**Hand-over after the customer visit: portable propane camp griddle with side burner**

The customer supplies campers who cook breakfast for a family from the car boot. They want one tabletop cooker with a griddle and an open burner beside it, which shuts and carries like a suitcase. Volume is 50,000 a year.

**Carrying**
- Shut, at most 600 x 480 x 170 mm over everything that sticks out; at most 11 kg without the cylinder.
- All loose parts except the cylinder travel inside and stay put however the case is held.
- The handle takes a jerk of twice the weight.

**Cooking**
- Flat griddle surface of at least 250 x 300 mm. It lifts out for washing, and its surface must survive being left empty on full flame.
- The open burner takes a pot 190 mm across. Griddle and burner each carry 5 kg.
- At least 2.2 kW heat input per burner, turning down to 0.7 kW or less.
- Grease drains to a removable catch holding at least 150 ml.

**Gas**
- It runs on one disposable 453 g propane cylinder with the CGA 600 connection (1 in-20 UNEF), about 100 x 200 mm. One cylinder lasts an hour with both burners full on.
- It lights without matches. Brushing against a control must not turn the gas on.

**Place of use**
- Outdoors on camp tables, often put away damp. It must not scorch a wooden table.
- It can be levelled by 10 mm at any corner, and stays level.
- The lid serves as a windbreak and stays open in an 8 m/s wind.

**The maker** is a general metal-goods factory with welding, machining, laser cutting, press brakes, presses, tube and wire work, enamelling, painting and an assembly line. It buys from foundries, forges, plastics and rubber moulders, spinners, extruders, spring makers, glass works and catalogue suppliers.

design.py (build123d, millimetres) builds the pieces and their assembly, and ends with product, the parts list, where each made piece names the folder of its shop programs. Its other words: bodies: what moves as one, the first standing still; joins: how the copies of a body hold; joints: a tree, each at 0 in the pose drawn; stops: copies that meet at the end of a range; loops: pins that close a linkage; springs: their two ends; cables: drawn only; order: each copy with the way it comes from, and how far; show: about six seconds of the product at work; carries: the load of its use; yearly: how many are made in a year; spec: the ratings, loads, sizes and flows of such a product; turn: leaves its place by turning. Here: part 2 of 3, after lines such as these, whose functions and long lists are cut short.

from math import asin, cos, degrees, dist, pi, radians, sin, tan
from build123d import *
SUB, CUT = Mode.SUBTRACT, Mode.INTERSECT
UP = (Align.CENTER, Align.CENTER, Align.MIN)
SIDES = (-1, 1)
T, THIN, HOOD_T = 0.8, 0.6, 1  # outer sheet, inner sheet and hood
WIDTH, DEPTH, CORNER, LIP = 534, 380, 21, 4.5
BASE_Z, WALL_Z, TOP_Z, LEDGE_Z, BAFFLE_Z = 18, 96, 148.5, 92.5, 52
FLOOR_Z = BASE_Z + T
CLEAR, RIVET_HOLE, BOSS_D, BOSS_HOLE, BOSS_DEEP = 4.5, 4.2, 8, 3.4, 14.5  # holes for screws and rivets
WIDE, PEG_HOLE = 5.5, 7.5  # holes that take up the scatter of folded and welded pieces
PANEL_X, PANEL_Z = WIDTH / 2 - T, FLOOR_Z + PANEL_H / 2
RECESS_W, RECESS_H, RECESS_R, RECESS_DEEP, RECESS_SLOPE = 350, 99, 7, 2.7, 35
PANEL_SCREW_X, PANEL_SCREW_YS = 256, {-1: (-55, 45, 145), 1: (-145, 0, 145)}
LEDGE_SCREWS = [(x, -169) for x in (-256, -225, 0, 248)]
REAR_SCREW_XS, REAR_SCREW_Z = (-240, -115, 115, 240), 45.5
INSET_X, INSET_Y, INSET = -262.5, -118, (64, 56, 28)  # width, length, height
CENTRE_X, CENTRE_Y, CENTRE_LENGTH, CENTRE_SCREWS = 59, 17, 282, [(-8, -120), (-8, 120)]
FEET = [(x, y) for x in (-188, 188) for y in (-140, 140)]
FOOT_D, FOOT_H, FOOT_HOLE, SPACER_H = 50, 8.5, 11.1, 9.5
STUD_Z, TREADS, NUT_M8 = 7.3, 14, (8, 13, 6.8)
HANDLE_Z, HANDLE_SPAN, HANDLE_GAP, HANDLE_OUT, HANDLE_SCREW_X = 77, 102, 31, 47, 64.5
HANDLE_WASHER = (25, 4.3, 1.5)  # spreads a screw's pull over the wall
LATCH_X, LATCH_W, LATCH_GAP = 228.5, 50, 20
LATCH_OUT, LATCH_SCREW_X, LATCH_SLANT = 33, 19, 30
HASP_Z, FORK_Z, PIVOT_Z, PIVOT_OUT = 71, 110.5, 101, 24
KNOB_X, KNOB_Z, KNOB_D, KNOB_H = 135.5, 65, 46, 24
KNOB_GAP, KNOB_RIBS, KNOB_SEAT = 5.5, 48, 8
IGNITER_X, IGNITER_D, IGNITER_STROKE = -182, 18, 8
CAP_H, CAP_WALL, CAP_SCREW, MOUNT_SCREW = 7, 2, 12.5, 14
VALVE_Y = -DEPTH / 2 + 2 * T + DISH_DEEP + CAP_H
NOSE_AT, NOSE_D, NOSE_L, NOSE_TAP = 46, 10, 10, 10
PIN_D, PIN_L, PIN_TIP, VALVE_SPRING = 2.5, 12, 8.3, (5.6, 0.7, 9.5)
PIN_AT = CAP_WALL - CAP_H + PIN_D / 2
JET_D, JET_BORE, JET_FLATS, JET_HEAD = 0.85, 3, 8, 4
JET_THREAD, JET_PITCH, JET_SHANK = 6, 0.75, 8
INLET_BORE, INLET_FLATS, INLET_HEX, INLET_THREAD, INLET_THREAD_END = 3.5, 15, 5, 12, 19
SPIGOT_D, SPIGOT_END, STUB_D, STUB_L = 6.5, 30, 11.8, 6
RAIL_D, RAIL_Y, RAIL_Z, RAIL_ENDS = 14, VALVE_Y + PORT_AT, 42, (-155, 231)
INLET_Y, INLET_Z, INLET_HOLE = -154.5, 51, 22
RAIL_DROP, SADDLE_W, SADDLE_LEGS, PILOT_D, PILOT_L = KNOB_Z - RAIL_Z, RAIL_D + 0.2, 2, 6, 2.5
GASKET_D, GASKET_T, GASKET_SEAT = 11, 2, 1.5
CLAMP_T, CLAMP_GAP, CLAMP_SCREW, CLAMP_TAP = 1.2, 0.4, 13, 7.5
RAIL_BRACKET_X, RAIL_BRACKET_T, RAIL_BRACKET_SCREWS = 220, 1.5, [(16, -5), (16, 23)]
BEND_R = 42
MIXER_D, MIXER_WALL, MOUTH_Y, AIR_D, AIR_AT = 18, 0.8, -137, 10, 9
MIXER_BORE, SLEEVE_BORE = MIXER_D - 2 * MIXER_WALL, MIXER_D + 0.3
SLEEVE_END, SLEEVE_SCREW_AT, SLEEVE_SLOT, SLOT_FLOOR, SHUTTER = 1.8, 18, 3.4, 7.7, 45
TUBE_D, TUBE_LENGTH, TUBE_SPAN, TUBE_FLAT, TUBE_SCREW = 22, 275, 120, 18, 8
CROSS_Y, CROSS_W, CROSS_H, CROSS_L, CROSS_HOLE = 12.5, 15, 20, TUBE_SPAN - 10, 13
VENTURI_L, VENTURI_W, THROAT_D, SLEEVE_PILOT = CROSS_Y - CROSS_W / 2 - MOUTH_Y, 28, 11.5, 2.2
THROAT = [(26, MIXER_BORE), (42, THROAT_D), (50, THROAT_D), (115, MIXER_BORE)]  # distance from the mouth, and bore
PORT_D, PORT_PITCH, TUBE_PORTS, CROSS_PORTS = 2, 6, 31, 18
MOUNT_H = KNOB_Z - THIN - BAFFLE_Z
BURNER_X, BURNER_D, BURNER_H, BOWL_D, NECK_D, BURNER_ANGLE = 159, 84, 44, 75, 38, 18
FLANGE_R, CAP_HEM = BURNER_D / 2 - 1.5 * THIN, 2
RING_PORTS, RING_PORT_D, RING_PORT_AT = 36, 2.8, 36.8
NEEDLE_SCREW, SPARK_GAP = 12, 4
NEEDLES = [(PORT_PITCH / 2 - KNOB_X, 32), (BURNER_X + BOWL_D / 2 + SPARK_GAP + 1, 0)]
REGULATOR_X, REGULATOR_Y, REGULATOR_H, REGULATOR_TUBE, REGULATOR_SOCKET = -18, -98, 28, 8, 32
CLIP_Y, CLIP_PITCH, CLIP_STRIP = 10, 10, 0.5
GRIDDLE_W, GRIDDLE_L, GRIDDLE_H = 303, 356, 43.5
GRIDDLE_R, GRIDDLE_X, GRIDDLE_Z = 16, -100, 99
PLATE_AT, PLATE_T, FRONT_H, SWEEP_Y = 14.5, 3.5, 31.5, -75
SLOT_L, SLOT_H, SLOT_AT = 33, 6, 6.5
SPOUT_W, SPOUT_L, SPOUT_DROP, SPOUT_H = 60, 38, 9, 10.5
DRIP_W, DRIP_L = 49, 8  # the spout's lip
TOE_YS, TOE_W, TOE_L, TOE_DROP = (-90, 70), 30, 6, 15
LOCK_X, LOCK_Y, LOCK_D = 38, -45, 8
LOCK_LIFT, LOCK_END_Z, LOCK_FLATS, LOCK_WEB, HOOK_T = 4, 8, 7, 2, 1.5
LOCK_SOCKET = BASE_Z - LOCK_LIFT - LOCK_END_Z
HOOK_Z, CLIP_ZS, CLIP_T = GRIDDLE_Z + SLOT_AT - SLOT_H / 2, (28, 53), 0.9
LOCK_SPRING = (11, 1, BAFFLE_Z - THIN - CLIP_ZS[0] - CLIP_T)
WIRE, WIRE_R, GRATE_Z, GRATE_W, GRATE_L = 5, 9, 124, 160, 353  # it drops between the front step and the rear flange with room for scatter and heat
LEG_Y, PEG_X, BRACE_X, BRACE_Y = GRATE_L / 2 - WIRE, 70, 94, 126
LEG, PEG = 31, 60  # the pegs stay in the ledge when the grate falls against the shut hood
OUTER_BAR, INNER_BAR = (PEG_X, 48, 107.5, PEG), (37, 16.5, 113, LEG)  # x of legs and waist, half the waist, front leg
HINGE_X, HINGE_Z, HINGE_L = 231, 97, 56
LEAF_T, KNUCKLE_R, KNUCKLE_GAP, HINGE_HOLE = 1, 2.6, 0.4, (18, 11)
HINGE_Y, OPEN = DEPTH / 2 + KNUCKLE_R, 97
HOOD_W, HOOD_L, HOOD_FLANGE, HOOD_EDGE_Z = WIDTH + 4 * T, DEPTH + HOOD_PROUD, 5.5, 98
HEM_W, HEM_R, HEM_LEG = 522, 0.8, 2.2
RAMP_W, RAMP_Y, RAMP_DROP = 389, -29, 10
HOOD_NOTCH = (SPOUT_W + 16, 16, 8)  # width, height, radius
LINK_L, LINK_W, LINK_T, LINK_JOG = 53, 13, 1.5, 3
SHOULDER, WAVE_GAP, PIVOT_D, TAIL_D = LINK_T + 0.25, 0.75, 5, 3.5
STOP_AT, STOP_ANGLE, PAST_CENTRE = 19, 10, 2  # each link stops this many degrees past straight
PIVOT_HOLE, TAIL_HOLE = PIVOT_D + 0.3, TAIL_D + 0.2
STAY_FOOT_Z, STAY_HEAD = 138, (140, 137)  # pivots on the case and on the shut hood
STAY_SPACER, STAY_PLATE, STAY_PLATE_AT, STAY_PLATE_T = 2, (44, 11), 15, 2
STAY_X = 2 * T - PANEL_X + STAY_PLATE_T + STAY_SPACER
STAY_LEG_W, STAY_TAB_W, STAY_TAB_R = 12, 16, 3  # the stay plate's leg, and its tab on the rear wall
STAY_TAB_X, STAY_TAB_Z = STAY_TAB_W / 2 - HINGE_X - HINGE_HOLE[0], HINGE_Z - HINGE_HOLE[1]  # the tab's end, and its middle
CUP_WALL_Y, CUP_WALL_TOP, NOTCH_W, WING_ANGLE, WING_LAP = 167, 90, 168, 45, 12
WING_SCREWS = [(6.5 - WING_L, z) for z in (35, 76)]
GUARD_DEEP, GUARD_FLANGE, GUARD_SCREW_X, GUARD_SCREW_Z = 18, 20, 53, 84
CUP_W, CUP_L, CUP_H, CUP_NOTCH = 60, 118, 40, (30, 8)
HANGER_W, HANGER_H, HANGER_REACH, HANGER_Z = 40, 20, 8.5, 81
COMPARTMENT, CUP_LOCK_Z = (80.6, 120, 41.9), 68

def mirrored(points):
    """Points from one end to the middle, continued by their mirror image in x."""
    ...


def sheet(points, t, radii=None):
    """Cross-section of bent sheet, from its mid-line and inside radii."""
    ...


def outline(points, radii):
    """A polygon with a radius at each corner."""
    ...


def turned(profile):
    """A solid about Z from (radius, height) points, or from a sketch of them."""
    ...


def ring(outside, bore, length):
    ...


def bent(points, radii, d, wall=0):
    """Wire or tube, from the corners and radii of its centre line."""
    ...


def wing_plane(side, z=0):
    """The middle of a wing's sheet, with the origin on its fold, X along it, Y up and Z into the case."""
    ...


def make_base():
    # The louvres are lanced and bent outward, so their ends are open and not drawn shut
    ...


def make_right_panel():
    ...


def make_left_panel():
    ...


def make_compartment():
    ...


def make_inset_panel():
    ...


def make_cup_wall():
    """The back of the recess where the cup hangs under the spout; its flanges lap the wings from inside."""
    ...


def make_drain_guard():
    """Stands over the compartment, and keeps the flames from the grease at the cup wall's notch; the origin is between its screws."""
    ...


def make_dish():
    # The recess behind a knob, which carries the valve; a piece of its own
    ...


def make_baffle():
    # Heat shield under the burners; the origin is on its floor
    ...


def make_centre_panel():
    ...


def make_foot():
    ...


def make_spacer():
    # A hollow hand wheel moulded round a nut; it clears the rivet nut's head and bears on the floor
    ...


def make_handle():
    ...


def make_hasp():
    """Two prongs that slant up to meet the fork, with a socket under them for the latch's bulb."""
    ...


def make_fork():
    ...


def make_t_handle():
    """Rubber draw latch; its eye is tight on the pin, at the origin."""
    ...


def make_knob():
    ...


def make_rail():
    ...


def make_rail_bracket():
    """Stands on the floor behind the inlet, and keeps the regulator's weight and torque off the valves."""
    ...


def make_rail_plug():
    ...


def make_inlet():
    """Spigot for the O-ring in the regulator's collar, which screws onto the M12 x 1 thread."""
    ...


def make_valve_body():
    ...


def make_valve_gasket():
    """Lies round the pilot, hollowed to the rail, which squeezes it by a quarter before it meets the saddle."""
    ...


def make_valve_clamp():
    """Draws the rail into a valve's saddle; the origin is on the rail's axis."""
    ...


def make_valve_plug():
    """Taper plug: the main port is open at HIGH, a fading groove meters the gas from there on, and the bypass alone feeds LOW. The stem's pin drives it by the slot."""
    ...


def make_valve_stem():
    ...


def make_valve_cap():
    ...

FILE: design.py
def make_nozzle():
    """M6 x 0.75 jet: 2.5 kW of propane at 2.7 kPa. Its head seals on the valve's faced nose."""
    major, minor, relief = JET_THREAD / 2, JET_THREAD / 2 - 0.6, -2 * JET_PITCH
    with BuildPart() as nozzle:
        with BuildSketch():
            RegularPolygon(JET_FLATS / 2, 6, major_radius=False)
        extrude(amount=JET_HEAD)
        add(turned([(0, 0), (minor, 0), (minor, relief), (major, relief), (major, 0.6 - JET_SHANK), (minor, -JET_SHANK), (0, -JET_SHANK)]))
        add(turned([(0, -JET_SHANK), (JET_BORE / 2, -JET_SHANK), (JET_BORE / 2, 1.5), (0, 2.4)]), mode=SUB)
        Hole(JET_D / 2)
    return nozzle.part


# ---------------------------------------------------------------- Burners, mostly


def make_burner_tube():
    """One leg of the H, along Y, pressed shut at both ends."""
    end, wide = TUBE_LENGTH / 2, pi * (TUBE_D - THIN) / 2 + THIN
    flat, round_ = Plane.XZ.offset(end - TUBE_FLAT), Plane.XZ.offset(end - TUBE_FLAT - 1.2 * TUBE_D)
    with BuildPart() as tube:
        for wall, mode in ((0, Mode.ADD), (THIN, SUB)):
            d = TUBE_D - 2 * wall
            with BuildSketch(round_):
                SlotOverall(d + 0.01, d)
            with BuildSketch(flat):
                SlotOverall(wide - 2 * wall, 2 * THIN - 1.9 * wall)
            loft(mode=mode)
            with BuildSketch(round_):
                SlotOverall(d + 0.01, d)
            extrude(amount=round_.origin.Y, mode=mode)
        with BuildSketch(flat):
            SlotOverall(wide, 2 * THIN)
        extrude(amount=TUBE_FLAT)
        mirror(about=Plane.XZ)
        with GridLocations(0, TUBE_LENGTH - 2 * TUBE_SCREW, 1, 2):
            Hole(WIDE / 2)
        with GridLocations(0, PORT_PITCH, 1, TUBE_PORTS):
            Cylinder(PORT_D / 2, TUBE_D, align=UP, mode=SUB)
        Cylinder(CROSS_HOLE / 2, TUBE_D, rotation=(0, 90, 0), align=UP, mode=SUB)
    return tube.part


def make_cross_tube():
    with BuildPart() as tube:
        with BuildSketch(Plane.YZ):
            RectangleRounded(CROSS_W, CROSS_H, 1)
            Rectangle(CROSS_W - 2, CROSS_H - 2, mode=SUB)
        extrude(amount=CROSS_L / 2, both=True)
        with GridLocations(TUBE_SPAN, 0, 2, 1):
            Cylinder(TUBE_D / 2, 2 * CROSS_W, rotation=(90, 0, 0), mode=SUB)
        with GridLocations(PORT_PITCH, 0, CROSS_PORTS, 1):
            Cylinder(PORT_D / 2, CROSS_H, align=UP, mode=SUB)
        Cylinder(MIXER_BORE / 2, CROSS_W, rotation=(90, 0, 0), align=UP, mode=SUB)
    return tube.part


def mixer_path():
    """Centre line of the round burner's tube, from its mouth into the bowl's neck."""
    aside = BURNER_X - KNOB_X
    short_y, short_x = polar(NECK_D / 2 - 4, BURNER_ANGLE)
    return [(0, 0, 0), (0, 0, -MOUTH_Y - aside / tan(radians(BURNER_ANGLE))), (aside - short_x, 0, -MOUTH_Y - short_y)]


def venturi_form():
    """A trough along Y between two flanges; it narrows to the throat, and widens slowly behind it."""
    with BuildPart() as form:
        for along, bore in [(-5, MIXER_BORE), *THROAT, (VENTURI_L + 5, MIXER_BORE)]:
            with BuildSketch(Plane.XZ.offset(-along)) as section:
                Circle(bore / 2 + MIXER_WALL)
                Rectangle(2 * VENTURI_W, 2 * MIXER_WALL)
                Circle(bore / 2, mode=SUB)
                split(bisect_by=Plane.ZX)
                inside, outside = section.vertices().filter_by(lambda v: abs(v.X) < MIXER_D).group_by(Axis.Y)
                fillet(inside, 2 * MIXER_WALL)
                fillet([section.vertices().sort_by_distance(v)[0] for v in outside], MIXER_WALL)
        loft(ruled=True)
    return form.part


def make_venturi():
    with BuildPart() as half:
        add(venturi_form())
        with BuildSketch():
            neck = THROAT[0][0] - 1
            add(outline(mirrored([(MIXER_D / 2, 0), (MIXER_D / 2, neck), (VENTURI_W / 2, neck + 5), (VENTURI_W / 2, VENTURI_L)]), [0, 2, 2, 0, 0, 2, 2]))
            with Locations((0, SLEEVE_SCREW_AT)):
                Circle(SLEEVE_PILOT / 2, mode=SUB)
        extrude(amount=MIXER_D, mode=CUT)
        with Locations((0, AIR_AT)):
            Cylinder(AIR_D / 2, 2 * MIXER_D, rotation=(0, 90, 0), mode=SUB)
    return half.part


def make_bent_venturi():
    """The round burner's mixing tube, with two air holes behind its mouth; its whole length is the throat, and it widens into the bowl."""
    with BuildPart() as tube:
        add(bent(mixer_path(), BEND_R, MIXER_D, MIXER_WALL))
        with Locations((0, 0, AIR_AT)):
            Cylinder(AIR_D / 2, 2 * MIXER_D, rotation=(0, 90, 0), mode=SUB)
        with Locations((0, 0, SLEEVE_SCREW_AT)):
            Cylinder(SLEEVE_PILOT / 2, MIXER_D, rotation=(90, 0, 0), align=UP, mode=SUB)
    return tube.part


def sleeve_form():
    r = (SLEEVE_BORE + THIN) / 2
    return turned(sheet([(0, -SLEEVE_END), (r, -SLEEVE_END), (r, SLEEVE_SCREW_AT + 5)], THIN, [1.5]))


def make_air_sleeve():
    """Centres the burner's mouth on the valve's nose. Turning it throttles the air; a screw in its slot clamps it."""
    with BuildPart() as sleeve:
        add(sleeve_form())
        Hole(NOSE_D / 2 + 0.25)
        with Locations(Pos(0, 0, AIR_AT) * Rot(0, 0, SHUTTER / 2)):
            Cylinder(AIR_D / 2, 2 * MIXER_D, rotation=(0, 90, 0), mode=SUB)
        with BuildSketch(Plane.XZ.offset(SLOT_FLOOR)), Locations((0, SLEEVE_SCREW_AT)):
            Rectangle(MIXER_D, SLEEVE_SLOT)
        extrude(amount=MIXER_D, mode=SUB)
    return sleeve.part


def bowl_form(edge=FLANGE_R):
    neck, rim, flange = (NECK_D - THIN) / 2, (BOWL_D - THIN) / 2, BURNER_H - 1.5 * THIN
    return turned(sheet([(0, THIN / 2), (neck, THIN / 2), (neck, 26.5), (rim, 32), (rim, flange), (edge, flange)], THIN, [2.4, 3, 2.4, 1.2]))


def make_burner_bowl():
    with BuildPart() as bowl:
        add(bowl_form())
        with Locations((0, 0, RING_PORT_AT)), PolarLocations(BOWL_D / 2, RING_PORTS):
            Cylinder(RING_PORT_D / 2, 5, rotation=(0, 90, 0), mode=SUB)
        with Locations(Pos(0, 0, KNOB_Z - BAFFLE_Z) * Rot(0, 0, -BURNER_ANGLE)):
            Cylinder((MIXER_D + 0.25) / 2, NECK_D, rotation=(90, 0, 0), align=UP, mode=SUB)
        Hole(CLEAR / 2)
    return bowl.part


def make_burner_cap():
    """Its skirt is hemmed round the bowl's flange."""
    with BuildSketch() as section:
        with Locations((FLANGE_R, 1.5 * THIN)):
            SlotCenterPoint((-FLANGE_R / 2, 0), (0, 0), 3 * THIN)
            SlotCenterPoint((-FLANGE_R / 2, 0), (0, 0), THIN, mode=SUB)
        Polygon((0, 0), (BURNER_D, 0), (BURNER_D, 5), (FLANGE_R - CAP_HEM, 5), (FLANGE_R - CAP_HEM, THIN), (0, THIN), mode=CUT)
    return turned(section.sketch)


def make_burner_mount():
    with BuildPart() as mount:
        with BuildSketch(Plane.YZ):
            add(sheet([(-7, MOUNT_H - T / 2), (8.5, MOUNT_H - T / 2), (8.5, T / 2), (24, T / 2)], T))
        extrude(amount=11, both=True)
        Hole(CLEAR / 2)
    return mount.part


def make_regulator_clip():
    """Two sprung arms, each with a round seat for the regulator's tube under a flared lead-in."""
    seat, (back, rise) = (REGULATOR_TUBE + CLIP_STRIP) / 2 / cos(radians(30)), polar(4.9, 60)
    arm = [(6, REGULATOR_H + 10), (seat - back, REGULATOR_H + rise), (seat, REGULATOR_H), (seat - back, REGULATOR_H - rise), (6.5, CLIP_STRIP / 2)]
    with BuildPart() as clip:
        with BuildSketch(Plane.XZ):
            add(sheet(mirrored(arm), CLIP_STRIP, [3, REGULATOR_TUBE / 2, 3, 3, 3, 3, REGULATOR_TUBE / 2, 3]))
        extrude(amount=11, both=True)
        with GridLocations(0, CLIP_PITCH, 1, 2):
            Hole(1.6, 1)
    return clip.part


# ---------------------------------------------------------------- Griddle, lock and grate


def griddle_openings():
    """On the griddle's outside: two sight slots over the burner's legs, and the lock's slot."""
    sights = [Pos(s * TUBE_SPAN / 2 - KNOB_X - GRIDDLE_X, -GRIDDLE_L / 2, SLOT_AT) * Plane.XZ.location for s in SIDES]
    with BuildSketch(*sights, Pos(GRIDDLE_W / 2, LOCK_Y, SLOT_AT) * Plane.YZ.location) as slots:
        SlotOverall(SLOT_L, SLOT_H)
    return slots.sketch.faces()


def gutter(level):
    """The room over a V floor that starts at this level and falls out through the griddle's rear wall."""
    start = Plane((-GRIDDLE_X, GRIDDLE_L / 2 - SPOUT_L, 0), x_dir=(1, 0, 0), z_dir=(0, -1, 0))
    with BuildPart() as room:
        with BuildSketch(start):
            Polygon([(0, level), *mirrored([(SPOUT_W, level + 2 * SPOUT_DROP), (SPOUT_W, 2 * GRIDDLE_H)])])
        extrude(amount=3 * SPOUT_L, dir=(0, SPOUT_L, -SPOUT_DROP))
        with BuildSketch(start):
            RectangleRounded(SPOUT_W, 2 * (PLATE_AT + SPOUT_H), 3)
        extrude(amount=-2 * SPOUT_L, mode=CUT)
    return room.part

def make_griddle():
    """Die-cast tray on a skirt; the origin is level with the skirt's lower edge."""
    under, back, left = PLATE_AT - PLATE_T, GRIDDLE_L / 2, -GRIDDLE_W / 2

    def plan(inset):
        return RectangleRounded(GRIDDLE_W - 2 * inset, GRIDDLE_L - 2 * inset, GRIDDLE_R - inset)

    with BuildPart() as spout:  # the gutter runs on as a falling lip, which drips well inside the cup
        add(gutter(under + 0.5))
        with BuildSketch(), Locations((-GRIDDLE_X, back)):
            Polygon(mirrored([(SPOUT_W / 2, -SPOUT_L), (SPOUT_W / 2, -1), (DRIP_W / 2, -1), (DRIP_W / 2, 2), (8, DRIP_L)]))
        extrude(amount=PLATE_AT, mode=CUT)
    with BuildPart() as griddle:
        with BuildSketch():
            plan(0)
        extrude(amount=GRIDDLE_H, taper=1)
        with BuildSketch(Plane.XY.offset(GRIDDLE_H)):
            plan(3)
        extrude(amount=PLATE_AT - GRIDDLE_H, taper=2, mode=SUB)
        with BuildSketch():
            plan(2.6)
        extrude(amount=under, taper=3, mode=SUB)
        fillet(griddle.edges().filter_by_position(Axis.Z, PLATE_AT - 0.1, PLATE_AT + 0.1), 3)
        fillet(griddle.edges().filter_by_position(Axis.Z, under - 0.1, under + 0.1), 1.2)
        with BuildSketch():  # corner feet
            plan(0)
            offset(amount=-2.6, mode=SUB)
            Rectangle(GRIDDLE_W - 2 * GRIDDLE_R - 6, GRIDDLE_L, mode=SUB)
            Rectangle(GRIDDLE_W, GRIDDLE_L - 2 * GRIDDLE_R - 2, mode=SUB)
        extrude(amount=LEDGE_Z - GRIDDLE_Z, taper=3)
        with BuildSketch(*[Plane.XZ.offset(-y) for y in TOE_YS]):  # toes that hook into the baffle's left wall
            Polygon((left, 0), (left - 0.4, 3 - TOE_DROP), (left + 0.1 - TOE_L, 2.5 - TOE_DROP), (left - TOE_L, -TOE_DROP), (left + 1.9, -TOE_DROP), (left + 2.6, 0))
        extrude(amount=TOE_W / 2, both=True)
        with BuildSketch(Plane.YZ):  # the side walls sweep down to the lower front wall
            with BuildLine():
                sweep_down = TangentArc((SWEEP_Y, GRIDDLE_H), (12 - back, FRONT_H), tangent=(-1, 0))
                Polyline(sweep_down @ 1, (-back, FRONT_H), (-back, GRIDDLE_H + 5), sweep_down @ 0)
            make_face()
        extrude(amount=GRIDDLE_W, both=True, mode=SUB)
        with BuildSketch(Plane.XZ.offset(-back)), Locations((-GRIDDLE_X, 0)):  # no skirt under the spout for grease to creep along
            Polygon(mirrored([(DRIP_W / 2, 0), (DRIP_W / 2 - 0.6, under)]))
        extrude(amount=5, mode=SUB)
        add(spout)
        add(gutter(PLATE_AT), mode=SUB)
        extrude(griddle_openings(), -8, mode=SUB)
    return griddle.part

def shaft_profile():
    """From the lock shaft's lower end to the tenon for the hook."""
    top, r = HOOK_Z - LOCK_END_Z, LOCK_D / 2
    return [(0, 0), (r, 0), (r, top), (2.5, top), (2.5, top + HOOK_T), (0, top + HOOK_T)]


def make_lock_shaft():
    with BuildPart() as shaft:
        add(turned(shaft_profile()))
        with Locations([(0, 0, z - LOCK_END_Z) for z in CLIP_ZS]):
            add(ring(LOCK_D, 7, CLIP_T + 0.05), mode=SUB)
        with BuildSketch():  # hexagon and M3 thread for the knob
            Circle(LOCK_D)
            RegularPolygon(LOCK_FLATS / 2, 6, major_radius=False, mode=SUB)
        extrude(amount=LOCK_SOCKET + 0.5, mode=SUB)
        Hole(1.5, CLAMP_TAP)
    return shaft.part


def make_lock_hook():
    reach = GRIDDLE_X + GRIDDLE_W / 2 - LOCK_X + 3
    with BuildPart() as hook:
        with BuildSketch(Plane.XZ):
            add(sheet([(0, HOOK_T / 2), (reach, HOOK_T / 2), (reach, -2 * HOOK_T)], HOOK_T))
        extrude(amount=5.5, both=True)
        Cylinder(5.5, HOOK_T, align=UP)
        Hole(2.55)
    return hook.part


def make_lock_knob():
    # Winged knob under the floor; it unscrews, so that the baffle lifts out with the lock
    with BuildPart() as knob:
        with BuildSketch(Plane.XY.offset(LOCK_SOCKET)):
            Circle(7)
            SlotOverall(34, 3.2, rotation=90)
        extrude(amount=-LOCK_SOCKET - LOCK_WEB - 2.5, taper=1.5)
        with BuildSketch(Plane.XY.offset(LOCK_SOCKET)):
            RegularPolygon(LOCK_FLATS / 2 + 0.15, 6, major_radius=False)
        extrude(amount=-LOCK_SOCKET, taper=0.6, mode=SUB)
        with Locations(-Plane.XY.offset(-LOCK_WEB - 2.5)):
            CounterBoreHole(1.7, 3.2, 2.5)
    return knob.part


def loop(quarter, radii):
    # Centre line of a loop from one quarter of it; its ends are butt-welded, and drawn 0.2 apart
    half = mirrored(quarter)
    x, _, z = quarter[0]
    return [(x, -0.1, z), *half, *[(x, -y, z) for x, y, z in reversed(half)], (x, 0.1, z)], radii


def frame_path():
    x, y = GRATE_W / 2, -GRATE_L / 2
    return loop([(x, y, 0), (x, y, LEDGE_Z + WIRE / 2 - GRATE_Z)], WIRE_R)


def brace_path():
    low = BAFFLE_Z + WIRE / 2 - GRATE_Z
    points, radii = loop([(BRACE_X, -BRACE_Y, low), (BRACE_X, -BRACE_Y, -WIRE), (0, BRACE_X - BRACE_Y, -WIRE)], [WIRE_R, WIRE_R, 25, WIRE_R, WIRE_R] * 2)
    return list(dict.fromkeys(points)), radii


def bar_path(leg_x, waist_x, waist_y, front_leg, side=1):
    x, waist = side * leg_x, side * waist_x
    return [(x, -LEG_Y, -front_leg), (x, -LEG_Y, 0), (waist, -waist_y, 0), (waist, waist_y, 0), (x, LEG_Y, 0), (x, LEG_Y, -LEG)], [WIRE_R, 25, 25, WIRE_R]


def make_grate_frame():
    return bent(*frame_path(), WIRE)


def make_grate_brace():
    return bent(*brace_path(), WIRE)


def make_outer_bar():
    return bent(*bar_path(*OUTER_BAR), WIRE)


def make_left_outer_bar():
    return bent(*bar_path(*OUTER_BAR, side=-1), WIRE)


def make_inner_bar():
    return bent(*bar_path(*INNER_BAR), WIRE)


# ---------------------------------------------------------------- Grease cup


def cup_form(inset, height=CUP_H):
    with BuildPart() as form:
        with BuildSketch(Plane.XY.offset(inset)):
            RectangleRounded(CUP_W - 2 * inset, CUP_L - 2 * inset, 12 - inset)
        extrude(amount=height - inset)
        fillet(form.edges().group_by(Axis.Z)[0], 5 - inset)
    return form.part


def make_cup():
    with BuildPart() as cup:
        add(cup_form(0))
        add(cup_form(THIN), mode=SUB)
        with BuildSketch(Plane.XZ), Locations((0, CUP_H)):  # a finger pulls it out by the notch in either end
            RectangleRounded(CUP_NOTCH[0], 2 * CUP_NOTCH[1], 5)
        extrude(amount=CUP_L, both=True, mode=SUB)
    return cup.part


def make_hanger():
    """The cup wall fits between its lip and two fins, which hold the cup level and clear of the cup lock."""
    m, y, fin = THIN / 2, (HANGER_W - THIN) / 2, HANGER_REACH - THIN / 2 - T - 0.3
    with BuildPart() as hanger:
        with BuildSketch(Plane.XZ):
            add(sheet([(m, -HANGER_H), (m, -m), (HANGER_REACH, -m), (HANGER_REACH, -8.5)], THIN))
        extrude(amount=y - 2 * THIN, both=True)
        with BuildSketch(Plane.XY.offset(-HANGER_H)):
            add(sheet([(fin, -y), (m, -y), (m, y), (fin, y)], THIN))
        extrude(amount=HANGER_H - 2)
        with Locations((4.4, 0)), GridLocations(0, 26, 1, 2):
            Hole(1.5)
    return hanger.part


def make_cup_lock():
    with BuildPart() as lock:
        with BuildSketch(Plane.YZ):
            add(sheet([(0, LEAF_T / 2), (26, LEAF_T / 2), (30, 4.5)], LEAF_T))
        extrude(amount=6, both=True)
        Cylinder(6, LEAF_T, align=UP)
        Hole(PIVOT_HOLE / 2)
    return lock.part


# ---------------------------------------------------------------- Hood, hinges and stay


def hood_form(inset, low):
    """The solid that the hood's sheet wraps, down to the height low; the origin is in the middle of its top."""
    y, top, start = HOOD_L / 2 - inset, -inset, RAMP_Y + 0.35 * inset
    with BuildPart() as form:
        with BuildSketch(Plane.YZ):
            add(outline(mirrored([(y, low), (y, top)]), [0, CORNER - inset, CORNER - inset]))
        extrude(amount=HOOD_W / 2 - inset, both=True)
        fillet(form.edges().filter_by(lambda e: abs(e.center().X) > 1 and e.center().Z > low + 1), 3 * HOOD_T - inset)
        with BuildSketch(Plane.XZ.offset(-start)):  # the pressed panel: sloping sides, and a ramp down to the front
            x = RAMP_W / 2 + 0.4 * inset
            Polygon(mirrored([(x, top), (x + low - top, low)]))
        extrude(amount=DEPTH, mode=SUB)
        with BuildSketch(Plane.YZ) as ramp:
            with BuildLine():
                arc = TangentArc((start - 1.5, top - 1.2), (-y, top - RAMP_DROP), tangent=(-1, 0))
                Polyline(arc @ 1, (-y, low), (start, low), (start, top), arc @ 0)
            make_face()
            fillet(ramp.vertices().sort_by_distance(arc @ 1)[0], 13 - inset)
        extrude(amount=RAMP_W / 2 + 1, both=True)
    return form.part


HEM = Plane.YZ.shift_origin((0, (HOOD_T - HOOD_L) / 2, HOOD_EDGE_Z - TOP_Z))


def make_hood():
    low, r = HOOD_EDGE_Z - TOP_Z, HEM_R + HOOD_T / 2
    with BuildPart() as hood:
        add(hood_form(0, low))
        add(hood_form(HOOD_T, low), mode=SUB)
        with BuildSketch(*[Plane.YZ.offset(s * HOOD_W / 2) for s in SIDES]):  # narrow flanges remain at the sides
            add(outline(mirrored([(HOOD_L / 2 - HOOD_FLANGE, z) for z in (low, -HOOD_FLANGE)]), [0, CORNER - HOOD_FLANGE, CORNER - HOOD_FLANGE]))
        extrude(amount=2, both=True, mode=SUB)
        with BuildSketch(Plane.XZ), Locations([(s * LATCH_X + e * LATCH_SCREW_X, FORK_Z - TOP_Z) for s in SIDES for e in SIDES]):
            Circle(CLEAR / 2)
        extrude(amount=DEPTH, mode=SUB)
        with BuildSketch(Plane.XZ):
            with Locations([(s * HINGE_X + e * HINGE_HOLE[0], HINGE_Z + HINGE_HOLE[1] - TOP_Z) for s in SIDES for e in SIDES]):
                Circle(RIVET_HOLE / 2)
            with Locations((0, low)):  # notch at the spout
                RectangleRounded(HOOD_NOTCH[0], 2 * HOOD_NOTCH[1], HOOD_NOTCH[2])
        extrude(amount=-DEPTH, mode=SUB)
        with BuildSketch(HEM):  # the front edge is hemmed outward and not inward, so that it leaves the punch
            with BuildLine():
                CenterArc((-r, 0), r, 180, 180)
                Line((-2 * r, 0), (-2 * r, HEM_LEG))
            trace(line_width=HOOD_T)
        extrude(amount=HEM_W / 2, both=True)
    return hood.part


def make_hinge_leaf():
    # Two curled knuckles about the X axis
    r, pitch = KNUCKLE_R - LEAF_T / 2, HINGE_L / 4
    with BuildPart() as leaf:
        with BuildSketch(Plane.XZ.offset(KNUCKLE_R)), Locations((0, -HINGE_HOLE[1])):
            Rectangle(HINGE_L - KNUCKLE_GAP, 15.5)
            with GridLocations(2 * HINGE_HOLE[0], 0, 2, 1):
                Circle(RIVET_HOLE / 2, mode=SUB)
        extrude(amount=-LEAF_T)
        with BuildSketch(*[Plane.YZ.offset(x + KNUCKLE_GAP / 2) for x in (-2 * pitch, 0)]):
            with BuildLine():
                Line((-r, -5), (-r, 0))
                CenterArc((0, 0), r, 180, -290)
            trace(line_width=LEAF_T)
        extrude(amount=pitch - KNUCKLE_GAP)
    return leaf.part


def set_pin(steps):
    """A headed pin or rivet from (diameter, length) steps: its head, which ends at the origin, to its upset tail."""
    with BuildPart() as pin:
        z = -steps[0][1]
        for d, length in steps:
            with Locations((0, 0, z)):
                Cylinder(d / 2, length, align=UP)
            z += length
        fillet(pin.edges().group_by(Axis.Z)[0] + pin.edges().group_by(Axis.Z)[-1], 0.5)
    return pin.part


HINGE_PIN = [(5, 1.2), (3, HINGE_L), (4.5, 1)]
LATCH_PIN = [(7.5, 1.2), (4, LATCH_W - 0.5), (6, 1.2)]
LINK_RIVET, STAY_RIVET, CUP_LOCK_RIVET = ([(8, 0.8), (PIVOT_D, SHOULDER), (TAIL_D, grip), (5.5, 0.8)] for grip in (LINK_T, STAY_X + PANEL_X, T))
KNEE_RIVET = [(9.5, 0.8), (PIVOT_D, LINK_T + WAVE_GAP), *LINK_RIVET[2:]]


def make_hinge_pin():
    return set_pin(HINGE_PIN)


def make_latch_pin():
    return set_pin(LATCH_PIN)


def make_link_rivet():
    return set_pin(LINK_RIVET)


def make_knee_rivet():
    return set_pin(KNEE_RIVET)


def make_stay_rivet():
    return set_pin(STAY_RIVET)


def make_cup_lock_rivet():
    return set_pin(CUP_LOCK_RIVET)


# The open hood, and its stay: the knee is lifted past centre, so that a push on the hood only presses it against its stop
HOOD = Pos(0, HINGE_Y, HINGE_Z) * Rot(-OPEN, 0, 0) * Pos(0, -HINGE_Y, -HINGE_Z)
STAY_TOP = tuple((HOOD * Pos(0, *STAY_HEAD)).position)[1:]
STAY_SPAN = 2 * LINK_L * cos(radians(PAST_CENTRE))
STAY_RISE = degrees(asin((STAY_TOP[1] - STAY_FOOT_Z) / STAY_SPAN))
STAY_FOOT = (STAY_TOP[0] - STAY_SPAN * cos(radians(STAY_RISE)), STAY_FOOT_Z)
STAY_FOLD = 180 + 2 * PAST_CENTRE - 2 * degrees(asin(dist(STAY_FOOT, STAY_HEAD) / 2 / LINK_L))
STOP = Rot(0, 0, STOP_ANGLE) * Pos(-STOP_AT, 0)


def make_lower_link():
    """The origin is at the knee. The upper link's stop rivet rises into the notch."""
    with BuildPart() as link:
        with BuildSketch():
            SlotCenterPoint((-LINK_L / 2, 0), (0, 0), LINK_W)
            with Locations((0, 0), (-LINK_L, 0)):
                Circle(PIVOT_HOLE / 2, mode=SUB)
            with Locations(Rot(0, 0, -2 * PAST_CENTRE) * STOP * Rot(0, 0, 8) * Pos(0, -5.4)):
                SlotCenterToCenter(10, PIVOT_D + 0.8, rotation=90, mode=SUB)
        extrude(amount=LINK_T)
    return link.part


def make_upper_link():
    """The origin is at the knee. It is jogged to pass the lower link's rivet, and flanged for stiffness."""
    m, r = LINK_T / 2, LINK_W / 2
    with BuildPart() as link:
        with BuildSketch(Plane.XZ):
            add(sheet([(0, m), (5.5, m), (10, m + LINK_JOG), (LINK_L, m + LINK_JOG)], LINK_T))
        extrude(amount=r, both=True)
        with Locations((LINK_L, 0, m + LINK_JOG)):
            Cylinder(r, LINK_T)
        with BuildSketch():  # the tail tapers, and swings clear of the stay plate's tab
            Circle(r)
            with Locations(STOP):
                Circle(1.5 * TAIL_D)
            make_hull()
            split(bisect_by=Plane.YZ.offset(2), keep=Keep.BOTTOM)
        extrude(amount=LINK_T)
        with BuildSketch(Plane.YZ.offset(12)):
            add(sheet([(0, m + LINK_JOG), (r + 1.2 + m, m + LINK_JOG), (r + 1.2 + m, 0.2)], LINK_T, [1.2]))
        extrude(amount=32)
        with Locations((0, 0), STOP):
            Hole(TAIL_HOLE / 2)
        with Locations((LINK_L, 0)):
            Hole(PIVOT_HOLE / 2)
    return link.part


def make_stay_plate():
    # Lies on the left panel's hem, from the stay's pivot at the origin down to the hinge, whose outer rivet holds its tab; so the stay's force bypasses the rear wall
    front, top, m = STAY_PLATE_AT - STAY_PLATE[0] / 2, STAY_PLATE[1] / 2, STAY_PLATE_T / 2
    leg, wall, middle = RECESS_W / 2 - STAY_FOOT[0], DEPTH / 2 - T - STAY_FOOT[0], STAY_TAB_Z - STAY_FOOT_Z
    back, bend, end = leg + STAY_LEG_W, wall - STAY_PLATE_T - STAY_TAB_R, STAY_TAB_X + PANEL_X - 2 * T
    low, high = middle - STAY_TAB_W / 2, middle + STAY_TAB_W / 2
    with BuildPart() as plate:
        with BuildSketch():
            add(outline([(front, -top), (front, top), (back, top), (back, high + 8), (bend - 2, high), (bend, high), (bend, low), (leg, low), (leg, -top)],
                        [2, 2, 17, 3, 1, 0, 0, 3, 6]))
            Circle(TAIL_HOLE / 2, mode=SUB)
        extrude(amount=STAY_PLATE_T)
        with BuildSketch(Plane.XZ.offset(-middle)):
            add(sheet([(bend - 1, m), (wall - m, m), (wall - m, end)], STAY_PLATE_T, [STAY_TAB_R]))
        extrude(amount=STAY_TAB_W / 2, both=True)
        fillet(plate.edges().filter_by(Axis.X).group_by(Axis.Z)[-1], 3)
        with Locations((wall, middle, end - STAY_TAB_W / 2)):
            Cylinder(CLEAR / 2, 2 * STAY_PLATE_T, rotation=(0, 90, 0), mode=SUB)
    return plate.part


def make_stay_bracket():
    top = TOP_Z - HOOD_T - STAY_HEAD[1] - LINK_T / 2
    with BuildPart() as bracket:
        with BuildSketch(Plane.XZ):
            add(sheet([(LINK_T / 2, -7), (LINK_T / 2, top), (18, top)], LINK_T))
        extrude(amount=8, both=True)
        fillet(bracket.edges().filter_by(Axis.Z).group_by(Axis.X)[-1] + bracket.edges().filter_by(Axis.X).group_by(Axis.Z)[0], 2.5)
        Cylinder(TAIL_HOLE / 2, 4, rotation=(0, 90, 0), mode=SUB)
    return bracket.part


# ---------------------------------------------------------------- Bought parts


def screw(d, length, head, high, pointed=False):
    tip, lead = (0.1, 0.8) if pointed else (0.4, 0.12)
    return turned([(0, -length), (tip * d, -length), (d / 2, lead * d - length), (d / 2, 0), (head / 2, 0), (head / 2, high / 2), (head / 3, high), (0, high)])


def rivet(d, grip):
    head = [(d / 2, 0), (0.87 * d, 0), (0.6 * d, 0.4 * d), (0, 0.6 * d)]
    return turned([*head, *[(r, -grip - z) for r, z in reversed(head)]])


def nut(d, flats, high, sides=6):
    with BuildPart() as part:
        with BuildSketch():
            RegularPolygon(flats / 2, sides, major_radius=False)
            Circle(d / 2, mode=SUB)
        extrude(amount=high)
    return part.part


def coil(outside, wire, length):
    return ring(outside, outside - 2 * wire, length)


def make_valve_spring():
    return coil(*VALVE_SPRING)


def make_lock_spring():
    return coil(*LOCK_SPRING)


def make_stud():
    with BuildPart() as stud:
        add(nut(8, 13, 5.3))
        add(turned([(0, 5.3), (4, 5.3), (4, -34.4), (3.4, -35), (0, -35)]))
    return stud.part


def make_rivet_nut():
    return turned([(4.2, -1.5), (7.5, -1.5), (7.5, 0), (5.5, 0), (5.5, T), (6.8, T), (6.8, 2.4), (5.5, 3), (5.5, 11), (4, 11), (4, 3), (4.2, 3)])


def make_e_clip():
    with BuildPart() as clip:
        add(ring(14, 7, CLIP_T))
        with Locations((7, 0)):
            Box(14, 5.8, 4, mode=SUB)
    return clip.part


def make_igniter():
    return turned([(0, -32), (7.5, -32), (7.5, -10), (IGNITER_D / 2, -10), (IGNITER_D / 2, 0), (10.5, 0), (10.5, 1.5), (8, 8), (6.1, 8), (6.1, -IGNITER_STROKE), (0, -IGNITER_STROKE)])


def make_plunger():
    return turned([(0, 0), (6, 0), (6, 25), (5.5, 25.5), (0, 25.5)])


def needle(tip):
    """Ceramic ignition electrode with a mounting tab and the given wire tip."""
    with BuildPart() as part:
        with BuildSketch():
            SlotCenterPoint((0, NEEDLE_SCREW / 2), (0, 0), 10)
            with Locations((0, NEEDLE_SCREW)):
                Circle(CLEAR / 2, mode=SUB)
        extrude(amount=T)
        add(turned([(0, -14), (1.5, -14), (1.5, -9), (3.5, -9), (3.5, 24), (0, 24)]))
        add(tip)
    return part.part


def make_bent_needle():
    reach, tip = CROSS_Y - NEEDLES[0][1], KNOB_Z + CROSS_H / 2 + SPARK_GAP - BAFFLE_Z
    return needle(bent([(0, 0, 20), (0, 0, tip + 8), (0, reach, tip + 8), (0, reach, tip)], 3, 2))


def make_straight_needle():
    return needle(turned([(0, 20), (1, 20), (1, RING_PORT_AT), (0, RING_PORT_AT + 1)]))


def make_regulator():
    # Stowed on its CGA 600 socket (1 in-20 UNEF), with tube and collar toward the rear
    elbow, end, socket = (0, 195, REGULATOR_H), (8, 203, REGULATOR_H), SPIGOT_D / 2 + 0.05
    with BuildPart() as regulator:
        add(turned([(0, 14), (12.7, 14), (12.7, 0), (REGULATOR_SOCKET / 2, 0), (REGULATOR_SOCKET / 2, 18), (29, 22), (29, 35), (11, 44), (11, 50), (0, 50)]))
        add(bent([(0, 20, REGULATOR_H), elbow, end], 20, REGULATOR_TUBE))
        with Locations(Plane(end, z_dir=(1, 1, 0))):
            add(turned([(0, 0), (7, 0), (7, 5), (9, 5), (9, 50), (INLET_THREAD / 2, 50), (INLET_THREAD / 2, 36), (socket, 36), (socket, 24), (0, 24)]))
    return regulator.part


# ---------------------------------------------------------------- Places

CASE = Rot(0, 0, -90)


def at(*place):
    return CASE * Pos(*place)


OUT, INTO, DOWN, RIGHT, LEFT = Rot(90, 0, 0), Rot(-90, 0, 0), Rot(180, 0, 0), Rot(0, 90, 0), Rot(0, -90, 0)
VALVES = [at(s * KNOB_X, VALVE_Y, KNOB_Z) * INTO for s in SIDES]
SADDLES = [at(s * KNOB_X, RAIL_Y, RAIL_Z) * DOWN for s in SIDES]

RAIL_BRACKET = at(RAIL_BRACKET_X, INLET_Y, FLOOR_Z)
MOUTHS = [at(s * KNOB_X, MOUTH_Y, KNOB_Z) * INTO for s in SIDES]
MOUNTS = [at(-KNOB_X + s * TUBE_SPAN / 2, CROSS_Y, BAFFLE_Z) * Rot(0, 0, turn) * Pos(0, TUBE_SCREW - TUBE_LENGTH / 2) for s in SIDES for turn in (0, 180)]
HANDLE_HOLES = [at(s * HANDLE_SCREW_X, T - DEPTH / 2, HANDLE_Z) * INTO for s in SIDES]
HASPS = [at(s * LATCH_X, -DEPTH / 2, HASP_Z) * OUT for s in SIDES]
FORKS = [CASE * HOOD * Pos(s * LATCH_X, DEPTH / 2 - HOOD_L, FORK_Z) * OUT for s in SIDES]
PIVOTS = [fork * Pos(0, PIVOT_Z - FORK_Z, PIVOT_OUT) for fork in FORKS]
LEAVES = [at(s * HINGE_X, HINGE_Y, HINGE_Z) * turn for turn in (Rot(), Rot(-OPEN, 180, 0)) for s in SIDES]
LEAF_HOLES = [leaf * Pos(s * HINGE_HOLE[0], LEAF_T - KNUCKLE_R, -HINGE_HOLE[1]) * INTO for leaf in LEAVES for s in SIDES]
STAY = at(STAY_X, *STAY_FOOT) * Plane.YZ.location
LOWER_LINK = STAY * Rot(0, 0, STAY_RISE + PAST_CENTRE) * Pos(LINK_L, 0)
UPPER_LINK = LOWER_LINK * Rot(0, 0, -2 * PAST_CENTRE) * Pos(0, 0, LINK_T)
BRACKET = CASE * HOOD * Pos(STAY_X + LINK_T + LINK_JOG + SHOULDER, *STAY_HEAD)
GRATE = at(BURNER_X, 0, GRATE_Z)
IGNITER = at(IGNITER_X, -DEPTH / 2, KNOB_Z) * OUT
CUP = at(0, CUP_WALL_Y - T / 2 - COMPARTMENT[1] + THIN + CUP_L / 2, FLOOR_Z)
CUP_LOCK = at(0, CUP_WALL_Y + T / 2, CUP_LOCK_Z) * INTO
WINGS = {s: CASE * wing_plane(s).location for s in SIDES}

SCREWED = [  # M4 screws in weld nuts: what each holds, the copy that carries its nut, where its head bears, and its grip
    *[(name, f"{name} panel-1", at(s * PANEL_SCREW_X, y, BASE_Z) * DOWN, 2 * T) for name, s in zip(("Left", "Right"), SIDES) for y in PANEL_SCREW_YS[s]],
    *[("ledge", "Base-1", at(*spot, LEDGE_Z), T + THIN) for spot in LEDGE_SCREWS],
    *[("rear", "Baffle-1", at(x, DEPTH / 2, REAR_SCREW_Z) * INTO, T + THIN) for x in REAR_SCREW_XS],
    *[("centre", "Baffle-1", at(CENTRE_X + x, CENTRE_Y + y, BAFFLE_Z + THIN), 2 * THIN) for x, y in CENTRE_SCREWS],
    *[(name, "Baffle-1", at(x, y + NEEDLE_SCREW, BAFFLE_Z + T), T + THIN) for name, (x, y) in zip(("bent", "straight"), NEEDLES)],
    *[(n, f"Burner mount-{n}", mount * Pos(0, 0, MOUNT_H + 2 * THIN), T + 2 * THIN) for n, mount in enumerate(MOUNTS, 1)],
    ("bowl", "Burner bowl-1", at(BURNER_X, 0, BAFFLE_Z - THIN) * DOWN, 2 * THIN),
    *[("rail", "Rail bracket-1", RAIL_BRACKET * Pos(*spot, -T) * DOWN, T + RAIL_BRACKET_T) for spot in RAIL_BRACKET_SCREWS],
    *[(f"wing {s}", "Cup wall-1", place * Pos(s * along, z, -T / 2) * DOWN, 2 * T) for s, place in WINGS.items() for along, z in WING_SCREWS],
    *[("guard", "Drain guard-1", at(s * GUARD_SCREW_X, CUP_WALL_Y + T / 2, GUARD_SCREW_Z) * INTO, T + THIN) for s in SIDES],
]

if __name__ == "__main__":
    m4_screw, weld_nut, plastic_screw = screw(4, 6, 8, 3.1), Rot(0, 0, 45) * nut(4, 7, 3.5, 4), screw(4, 10, 8, 2.5)
    m3_screw = screw(3, 8, 5.6, 2.4)

    def copies(piece, places):
        return [place * piece for place in places]

    assembly = Compound(children=[
        at(0, 0, BASE_Z) * make_base(),  # Base-1
        at(-PANEL_X, 0, PANEL_Z) * Plane.YZ.location * make_left_panel(),  # Left panel-1
        at(PANEL_X, 0, PANEL_Z) * Rot(0, 0, 180) * Plane.YZ.location * make_right_panel(),  # Right panel-1
        at(INSET_X, INSET_Y, FLOOR_Z) * Rot(0, 0, 90) * make_inset_panel(),  # Inset panel-1
        at(0, CUP_WALL_Y - T / 2, FLOOR_Z) * make_compartment(),  # Compartment-1
        at(0, 0, FLOOR_Z) * make_cup_wall(),  # Cup wall-1
        at(0, CUP_WALL_Y - T / 2, GUARD_SCREW_Z) * make_drain_guard(),  # Drain guard-1
        *copies(make_dish(), [at(s * KNOB_X, T - DEPTH / 2, KNOB_Z) * INTO for s in SIDES]),  # Dish
        at(0, 0, BAFFLE_Z) * make_baffle(),  # Baffle-1
        at(CENTRE_X, CENTRE_Y, BAFFLE_Z) * make_centre_panel(),  # Centre panel-1
        *copies(make_rivet_nut(), [at(*spot, BASE_Z) for spot in FEET]),  # Rivet nut
        *copies(make_foot(), [at(*spot) for spot in FEET]),  # Foot
        *copies(make_stud(), [at(*spot, STUD_Z) * DOWN for spot in FEET]),  # Stud
        *copies(make_spacer(), [at(*spot, FOOT_H) for spot in FEET]),  # Spacer
        *copies(nut(*NUT_M8), [at(*spot, FOOT_H) for spot in FEET]),  # Jam nut
        at(0, -DEPTH / 2, HANDLE_Z) * OUT * make_handle(),  # Handle-1
        *copies(make_hasp(), HASPS),  # Hasp
        *copies(make_knob(), [at(s * KNOB_X, -DEPTH / 2 - KNOB_GAP, KNOB_Z) * OUT for s in SIDES]),  # Knob
        IGNITER * make_igniter(),  # Igniter-1
        IGNITER * make_plunger(),  # Plunger-1
        IGNITER * Pos(0, 0, -T - 4) * Rot(0, 0, 30) * nut(IGNITER_D, 22, 4),  # Igniter nut-1
        at(0, RAIL_Y, RAIL_Z) * make_rail(),  # Rail-1
        at(RAIL_ENDS[0], RAIL_Y, RAIL_Z) * RIGHT * make_rail_plug(),  # Rail plug-1
        at(RAIL_ENDS[1], INLET_Y, INLET_Z) * RIGHT * make_inlet(),  # Inlet-1
        RAIL_BRACKET * make_rail_bracket(),  # Rail bracket-1
        *copies(make_valve_body(), VALVES),  # Valve body
        *copies(make_valve_gasket(), [saddle * Pos(0, 0, -RAIL_D / 2 - GASKET_SEAT) for saddle in SADDLES]),  # Valve gasket
        *copies(make_valve_clamp(), SADDLES),  # Valve clamp
        *copies(make_valve_plug(), VALVES),  # Valve plug
        *copies(make_valve_spring(), VALVES),  # Valve spring
        *copies(make_valve_stem(), VALVES),  # Valve stem
        *copies(Cylinder(PIN_D / 2, PIN_L, align=UP), [v * Pos(PIN_TIP, 0, PIN_AT) * LEFT for v in VALVES]),  # Stem pin
        *copies(make_valve_cap(), VALVES),  # Valve cap
        *copies(make_nozzle(), [v * Pos(0, 0, NOSE_AT) for v in VALVES]),  # Nozzle
        *copies(make_burner_tube(), [at(-KNOB_X, CROSS_Y, KNOB_Z) * Rot(0, 0, turn) * Pos(-TUBE_SPAN / 2, 0) for turn in (0, 180)]),  # Burner tube
        at(-KNOB_X, CROSS_Y, KNOB_Z) * make_cross_tube(),  # Cross tube-1
        *copies(make_venturi(), [MOUTHS[0] * Rot(0, 0, turn) * OUT for turn in (0, 180)]),  # Venturi
        MOUTHS[1] * make_bent_venturi(),  # Bent venturi-1
        *copies(make_air_sleeve(), [mouth * Rot(0, 0, -SHUTTER / 2) for mouth in MOUTHS]),  # Air sleeve
        at(BURNER_X, 0, BAFFLE_Z) * make_burner_bowl(),  # Burner bowl-1
        at(BURNER_X, 0, BAFFLE_Z + BURNER_H) * DOWN * make_burner_cap(),  # Burner cap-1
        *copies(make_burner_mount(), MOUNTS),  # Burner mount
        at(*NEEDLES[0], BAFFLE_Z) * make_bent_needle(),  # Bent needle-1
        at(*NEEDLES[1], BAFFLE_Z) * make_straight_needle(),  # Straight needle-1
        at(REGULATOR_X, CLIP_Y, BAFFLE_Z) * make_regulator_clip(),  # Regulator clip-1
        at(REGULATOR_X, REGULATOR_Y, BAFFLE_Z) * make_regulator(),  # Regulator-1
        at(GRIDDLE_X, 0, GRIDDLE_Z) * make_griddle(),  # Griddle-1
        at(LOCK_X, LOCK_Y, LOCK_END_Z) * make_lock_shaft(),  # Lock shaft-1
        at(LOCK_X, LOCK_Y, HOOK_Z) * make_lock_hook(),  # Lock hook-1
        at(LOCK_X, LOCK_Y, LOCK_END_Z) * make_lock_knob(),  # Lock knob-1
        at(LOCK_X, LOCK_Y, CLIP_ZS[0] + CLIP_T) * make_lock_spring(),  # Lock spring-1
        *copies(make_e_clip(), [at(LOCK_X, LOCK_Y, z) for z in CLIP_ZS]),  # E-clip
        GRATE * make_grate_frame(),  # Grate frame-1
        GRATE * make_grate_brace(),  # Grate brace-1
        GRATE * make_outer_bar(),  # Outer bar-1
        GRATE * make_left_outer_bar(),  # Left outer bar-1
        *copies(make_inner_bar(), [GRATE, GRATE * Rot(0, 0, 180)]),  # Inner bar
        CUP * make_cup(),  # Cup-1
        *copies(make_hanger(), [CUP * Rot(0, 0, turn) * Pos(CUP_W / 2, 0, CUP_H) for turn in (0, 180)]),  # Hanger
        *copies(ring(10, 5.3, 0.5), [CUP_LOCK, LOWER_LINK * Pos(0, 0, -WAVE_GAP)]),  # Wave washer
        CUP_LOCK * Pos(0, 0, SHOULDER - LEAF_T) * make_cup_lock(),  # Cup lock-1
        CUP_LOCK * Pos(0, 0, SHOULDER) * DOWN * make_cup_lock_rivet(),  # Cup lock rivet-1
        CASE * HOOD * Pos(0, (DEPTH - HOOD_L) / 2, TOP_Z) * make_hood(),  # Hood-1
        *copies(make_hinge_leaf(), LEAVES),  # Hinge leaf
        *copies(make_hinge_pin(), [leaf * Pos(-HINGE_L / 2, 0) * RIGHT for leaf in LEAVES[:2]]),  # Hinge pin
        LEAF_HOLES[0] * rivet(4, LEAF_T + T + STAY_PLATE_T),  # Tab rivet-1
        *copies(rivet(4, LEAF_T + T), LEAF_HOLES[1:4]),  # Base rivet
        *copies(rivet(4, LEAF_T + HOOD_T), LEAF_HOLES[4:]),  # Hood rivet
        *copies(make_fork(), FORKS),  # Fork
        *copies(make_t_handle(), PIVOTS),  # T-handle
        *copies(make_latch_pin(), [pivot * Pos(LATCH_W / 2, 0) * LEFT for pivot in PIVOTS]),  # Latch pin
        BRACKET * make_stay_bracket(),  # Stay bracket-1
        LOWER_LINK * make_lower_link(),  # Lower link-1
        UPPER_LINK * make_upper_link(),  # Upper link-1
        LOWER_LINK * Pos(0, 0, -WAVE_GAP) * make_knee_rivet(),  # Knee rivet-1
        *copies(make_link_rivet(), [UPPER_LINK * STOP * Pos(0, 0, -SHOULDER), UPPER_LINK * Pos(LINK_L, 0, LINK_JOG)]),  # Link rivet
        STAY * Pos(0, 0, SHOULDER) * DOWN * make_stay_rivet(),  # Stay rivet-1
        STAY * DOWN * ring(10, TAIL_HOLE, STAY_SPACER),  # Stay spacer-1
        STAY * Pos(0, 0, -STAY_SPACER - STAY_PLATE_T) * make_stay_plate(),  # Stay plate-1
        *[place * m4_screw for _, _, place, _ in SCREWED],  # Screw
        *[place * DOWN * Pos(0, 0, grip) * weld_nut for _, _, place, grip in SCREWED],  # Weld nut
        *copies(plastic_screw, [spot * Pos(s * LATCH_SCREW_X, 0, -t) * DOWN for spots, t in ((HASPS, T), (FORKS, HOOD_T)) for spot in spots for s in SIDES]),  # Latch screw
        *copies(ring(*HANDLE_WASHER), HANDLE_HOLES),  # Handle washer
        *copies(screw(4, 12, 8, 2.5), [hole * Pos(0, 0, HANDLE_WASHER[2]) for hole in HANDLE_HOLES]),  # Handle screw
        *copies(m3_screw, [saddle * Pos(0, s * CLAMP_SCREW, SADDLE_LEGS + CLAMP_GAP + CLAMP_T) for saddle in SADDLES for s in SIDES]),  # Clamp screw
        at(LOCK_X, LOCK_Y, LOCK_END_Z - LOCK_WEB) * DOWN * m3_screw,  # Lock screw-1
        *copies(screw(2.9, 4.5, 5.5, 2.4, pointed=True), [mouth * OUT * Pos(0, SLEEVE_SCREW_AT, SLEEVE_BORE / 2 + THIN) for mouth in MOUTHS]),  # Sleeve screw
        *copies(screw(3, 12, 5.6, 2.4), [v * Pos(0, s * CAP_SCREW, -CAP_H) * DOWN for v in VALVES for s in SIDES]),  # Cap screw
        *copies(screw(4, 8, 8, 3.1), [v * Pos(s * MOUNT_SCREW, 0, -CAP_H - T) * DOWN for v in VALVES for s in SIDES]),  # Valve screw
        *copies(rivet(3, CLIP_STRIP + THIN), [at(REGULATOR_X, CLIP_Y + s * CLIP_PITCH / 2, BAFFLE_Z + CLIP_STRIP) for s in SIDES]),  # Clip rivet
    ])


def each(piece, *numbers):
    """Names of copies: each("Pin", 3) gives Pin-1 to Pin-3, each("Pin", 4, 6) Pin-4 to Pin-6."""
    return [f"{piece}-{n}" for n in range(numbers[0] if numbers[1:] else 1, numbers[-1] + 1)]


def fixings(piece, *uses):
    """Names of the screws or weld nuts that have these uses."""
    return [f"{piece}-{n}" for n, (use, *_) in enumerate(SCREWED, 1) if use in uses]


def made(material, finish, *names, **more):
    return {name: {"folder": name.lower().replace(" ", "_").replace("-", "_"), "material": material, "finish": finish, **more} for name in names}


def bought(what, *names, **more):
    return {name: {"bought": what, **more} for name in names}


def thread(male, d, pitch, start, end, spot=(0, 0)):
    return {"male": male, "d": d, "pitch": pitch, "from": [*spot, start], "to": [*spot, end]}


def put(names, way=None, travel=30, **more):
    return {"put": [names] if isinstance(names, str) else names, **({"from": way, "travel": travel} if way else {}), **more}


def group(name, *steps):
    return {"group": name, "steps": steps}


def joint(name, kind, on, place, axis, span=None, **more):
    return {"name": name, "type": kind, "on": on, "moves": name, "at": place.position, "axis": axis, **({"range": span} if span else {}), **more}


X, Y, Z = CASE.x_axis.direction, CASE.y_axis.direction, CASE.z_axis.direction
LIP_OUT, HOOD_IN = FORKS[0].z_axis.direction, -FORKS[0].y_axis.direction
PAIR, FOUR = (1, 2), (1, 2, 3, 4)
A2 = {"material": "stainless steel", "finish": "stainless steel"}
LOCK = ["Lock shaft-1", "Lock hook-1", "Lock knob-1", "Lock screw-1", *each("E-clip", 2)]
BARS = ["Outer bar-1", "Left outer bar-1", *each("Inner bar", 2)]
LATCH_SWING = [-212, 72]  # from the hood's top round to the fork's bridge; the rubber gives for the last 3 and 6 degrees
FOOT_TURNS = 3600  # 12.5 mm on the M8 thread; a spacer runs up as far as its foot is screwed out

product = {
    "name": "Portable propane camp griddle with side burner",
    "yearly": 50000,
    "pieces": {
        # Heat-resistant powder, masked at the weld nuts' threads, and at screws and igniter so that the spark has its way back
        # Under the base's floor, beside the lock's knob, is printed in white: "Hook for carrying only. Empty the grease cup first."
        **made("steel DC01", "dark grey paint", "Base", "Left panel", "Right panel", "Inset panel", "Compartment", "Cup wall", "Drain guard", "Dish"),
        **made("structural steel S355", "dark grey paint", "Hood", "Stay bracket", "Stay plate"),
        **made("structural steel S355", "zinc steel", "Lower link", "Upper link", "Valve clamp"),
        # The baffle's flat blank is brushed on both sides, which rounds all its edges, before it is bent
        **made("stainless steel 430", "stainless steel", "Baffle", "Centre panel", "Burner mount"),
        **made("stainless steel 304", "stainless steel", "Burner tube", "Cross tube", "Venturi", "Bent venturi", "Air sleeve", "Burner bowl",
               "Grate frame", "Grate brace", "Outer bar", "Left outer bar", "Inner bar", "Cup", "Hanger", "Cup lock", "Hinge leaf", "Valve spring", "Lock spring", "Lock shaft", "Lock hook"),

        **made("stainless steel 304", "stainless steel", "Burner cap", "Hinge pin", "Latch pin", "Link rivet", "Knee rivet", "Stay rivet", set=True),
        **made("stainless spring steel 301", "stainless steel", "Regulator clip", flexible=True),
        **made("cold-heading steel C10C", "zinc steel", "Rail plug"),
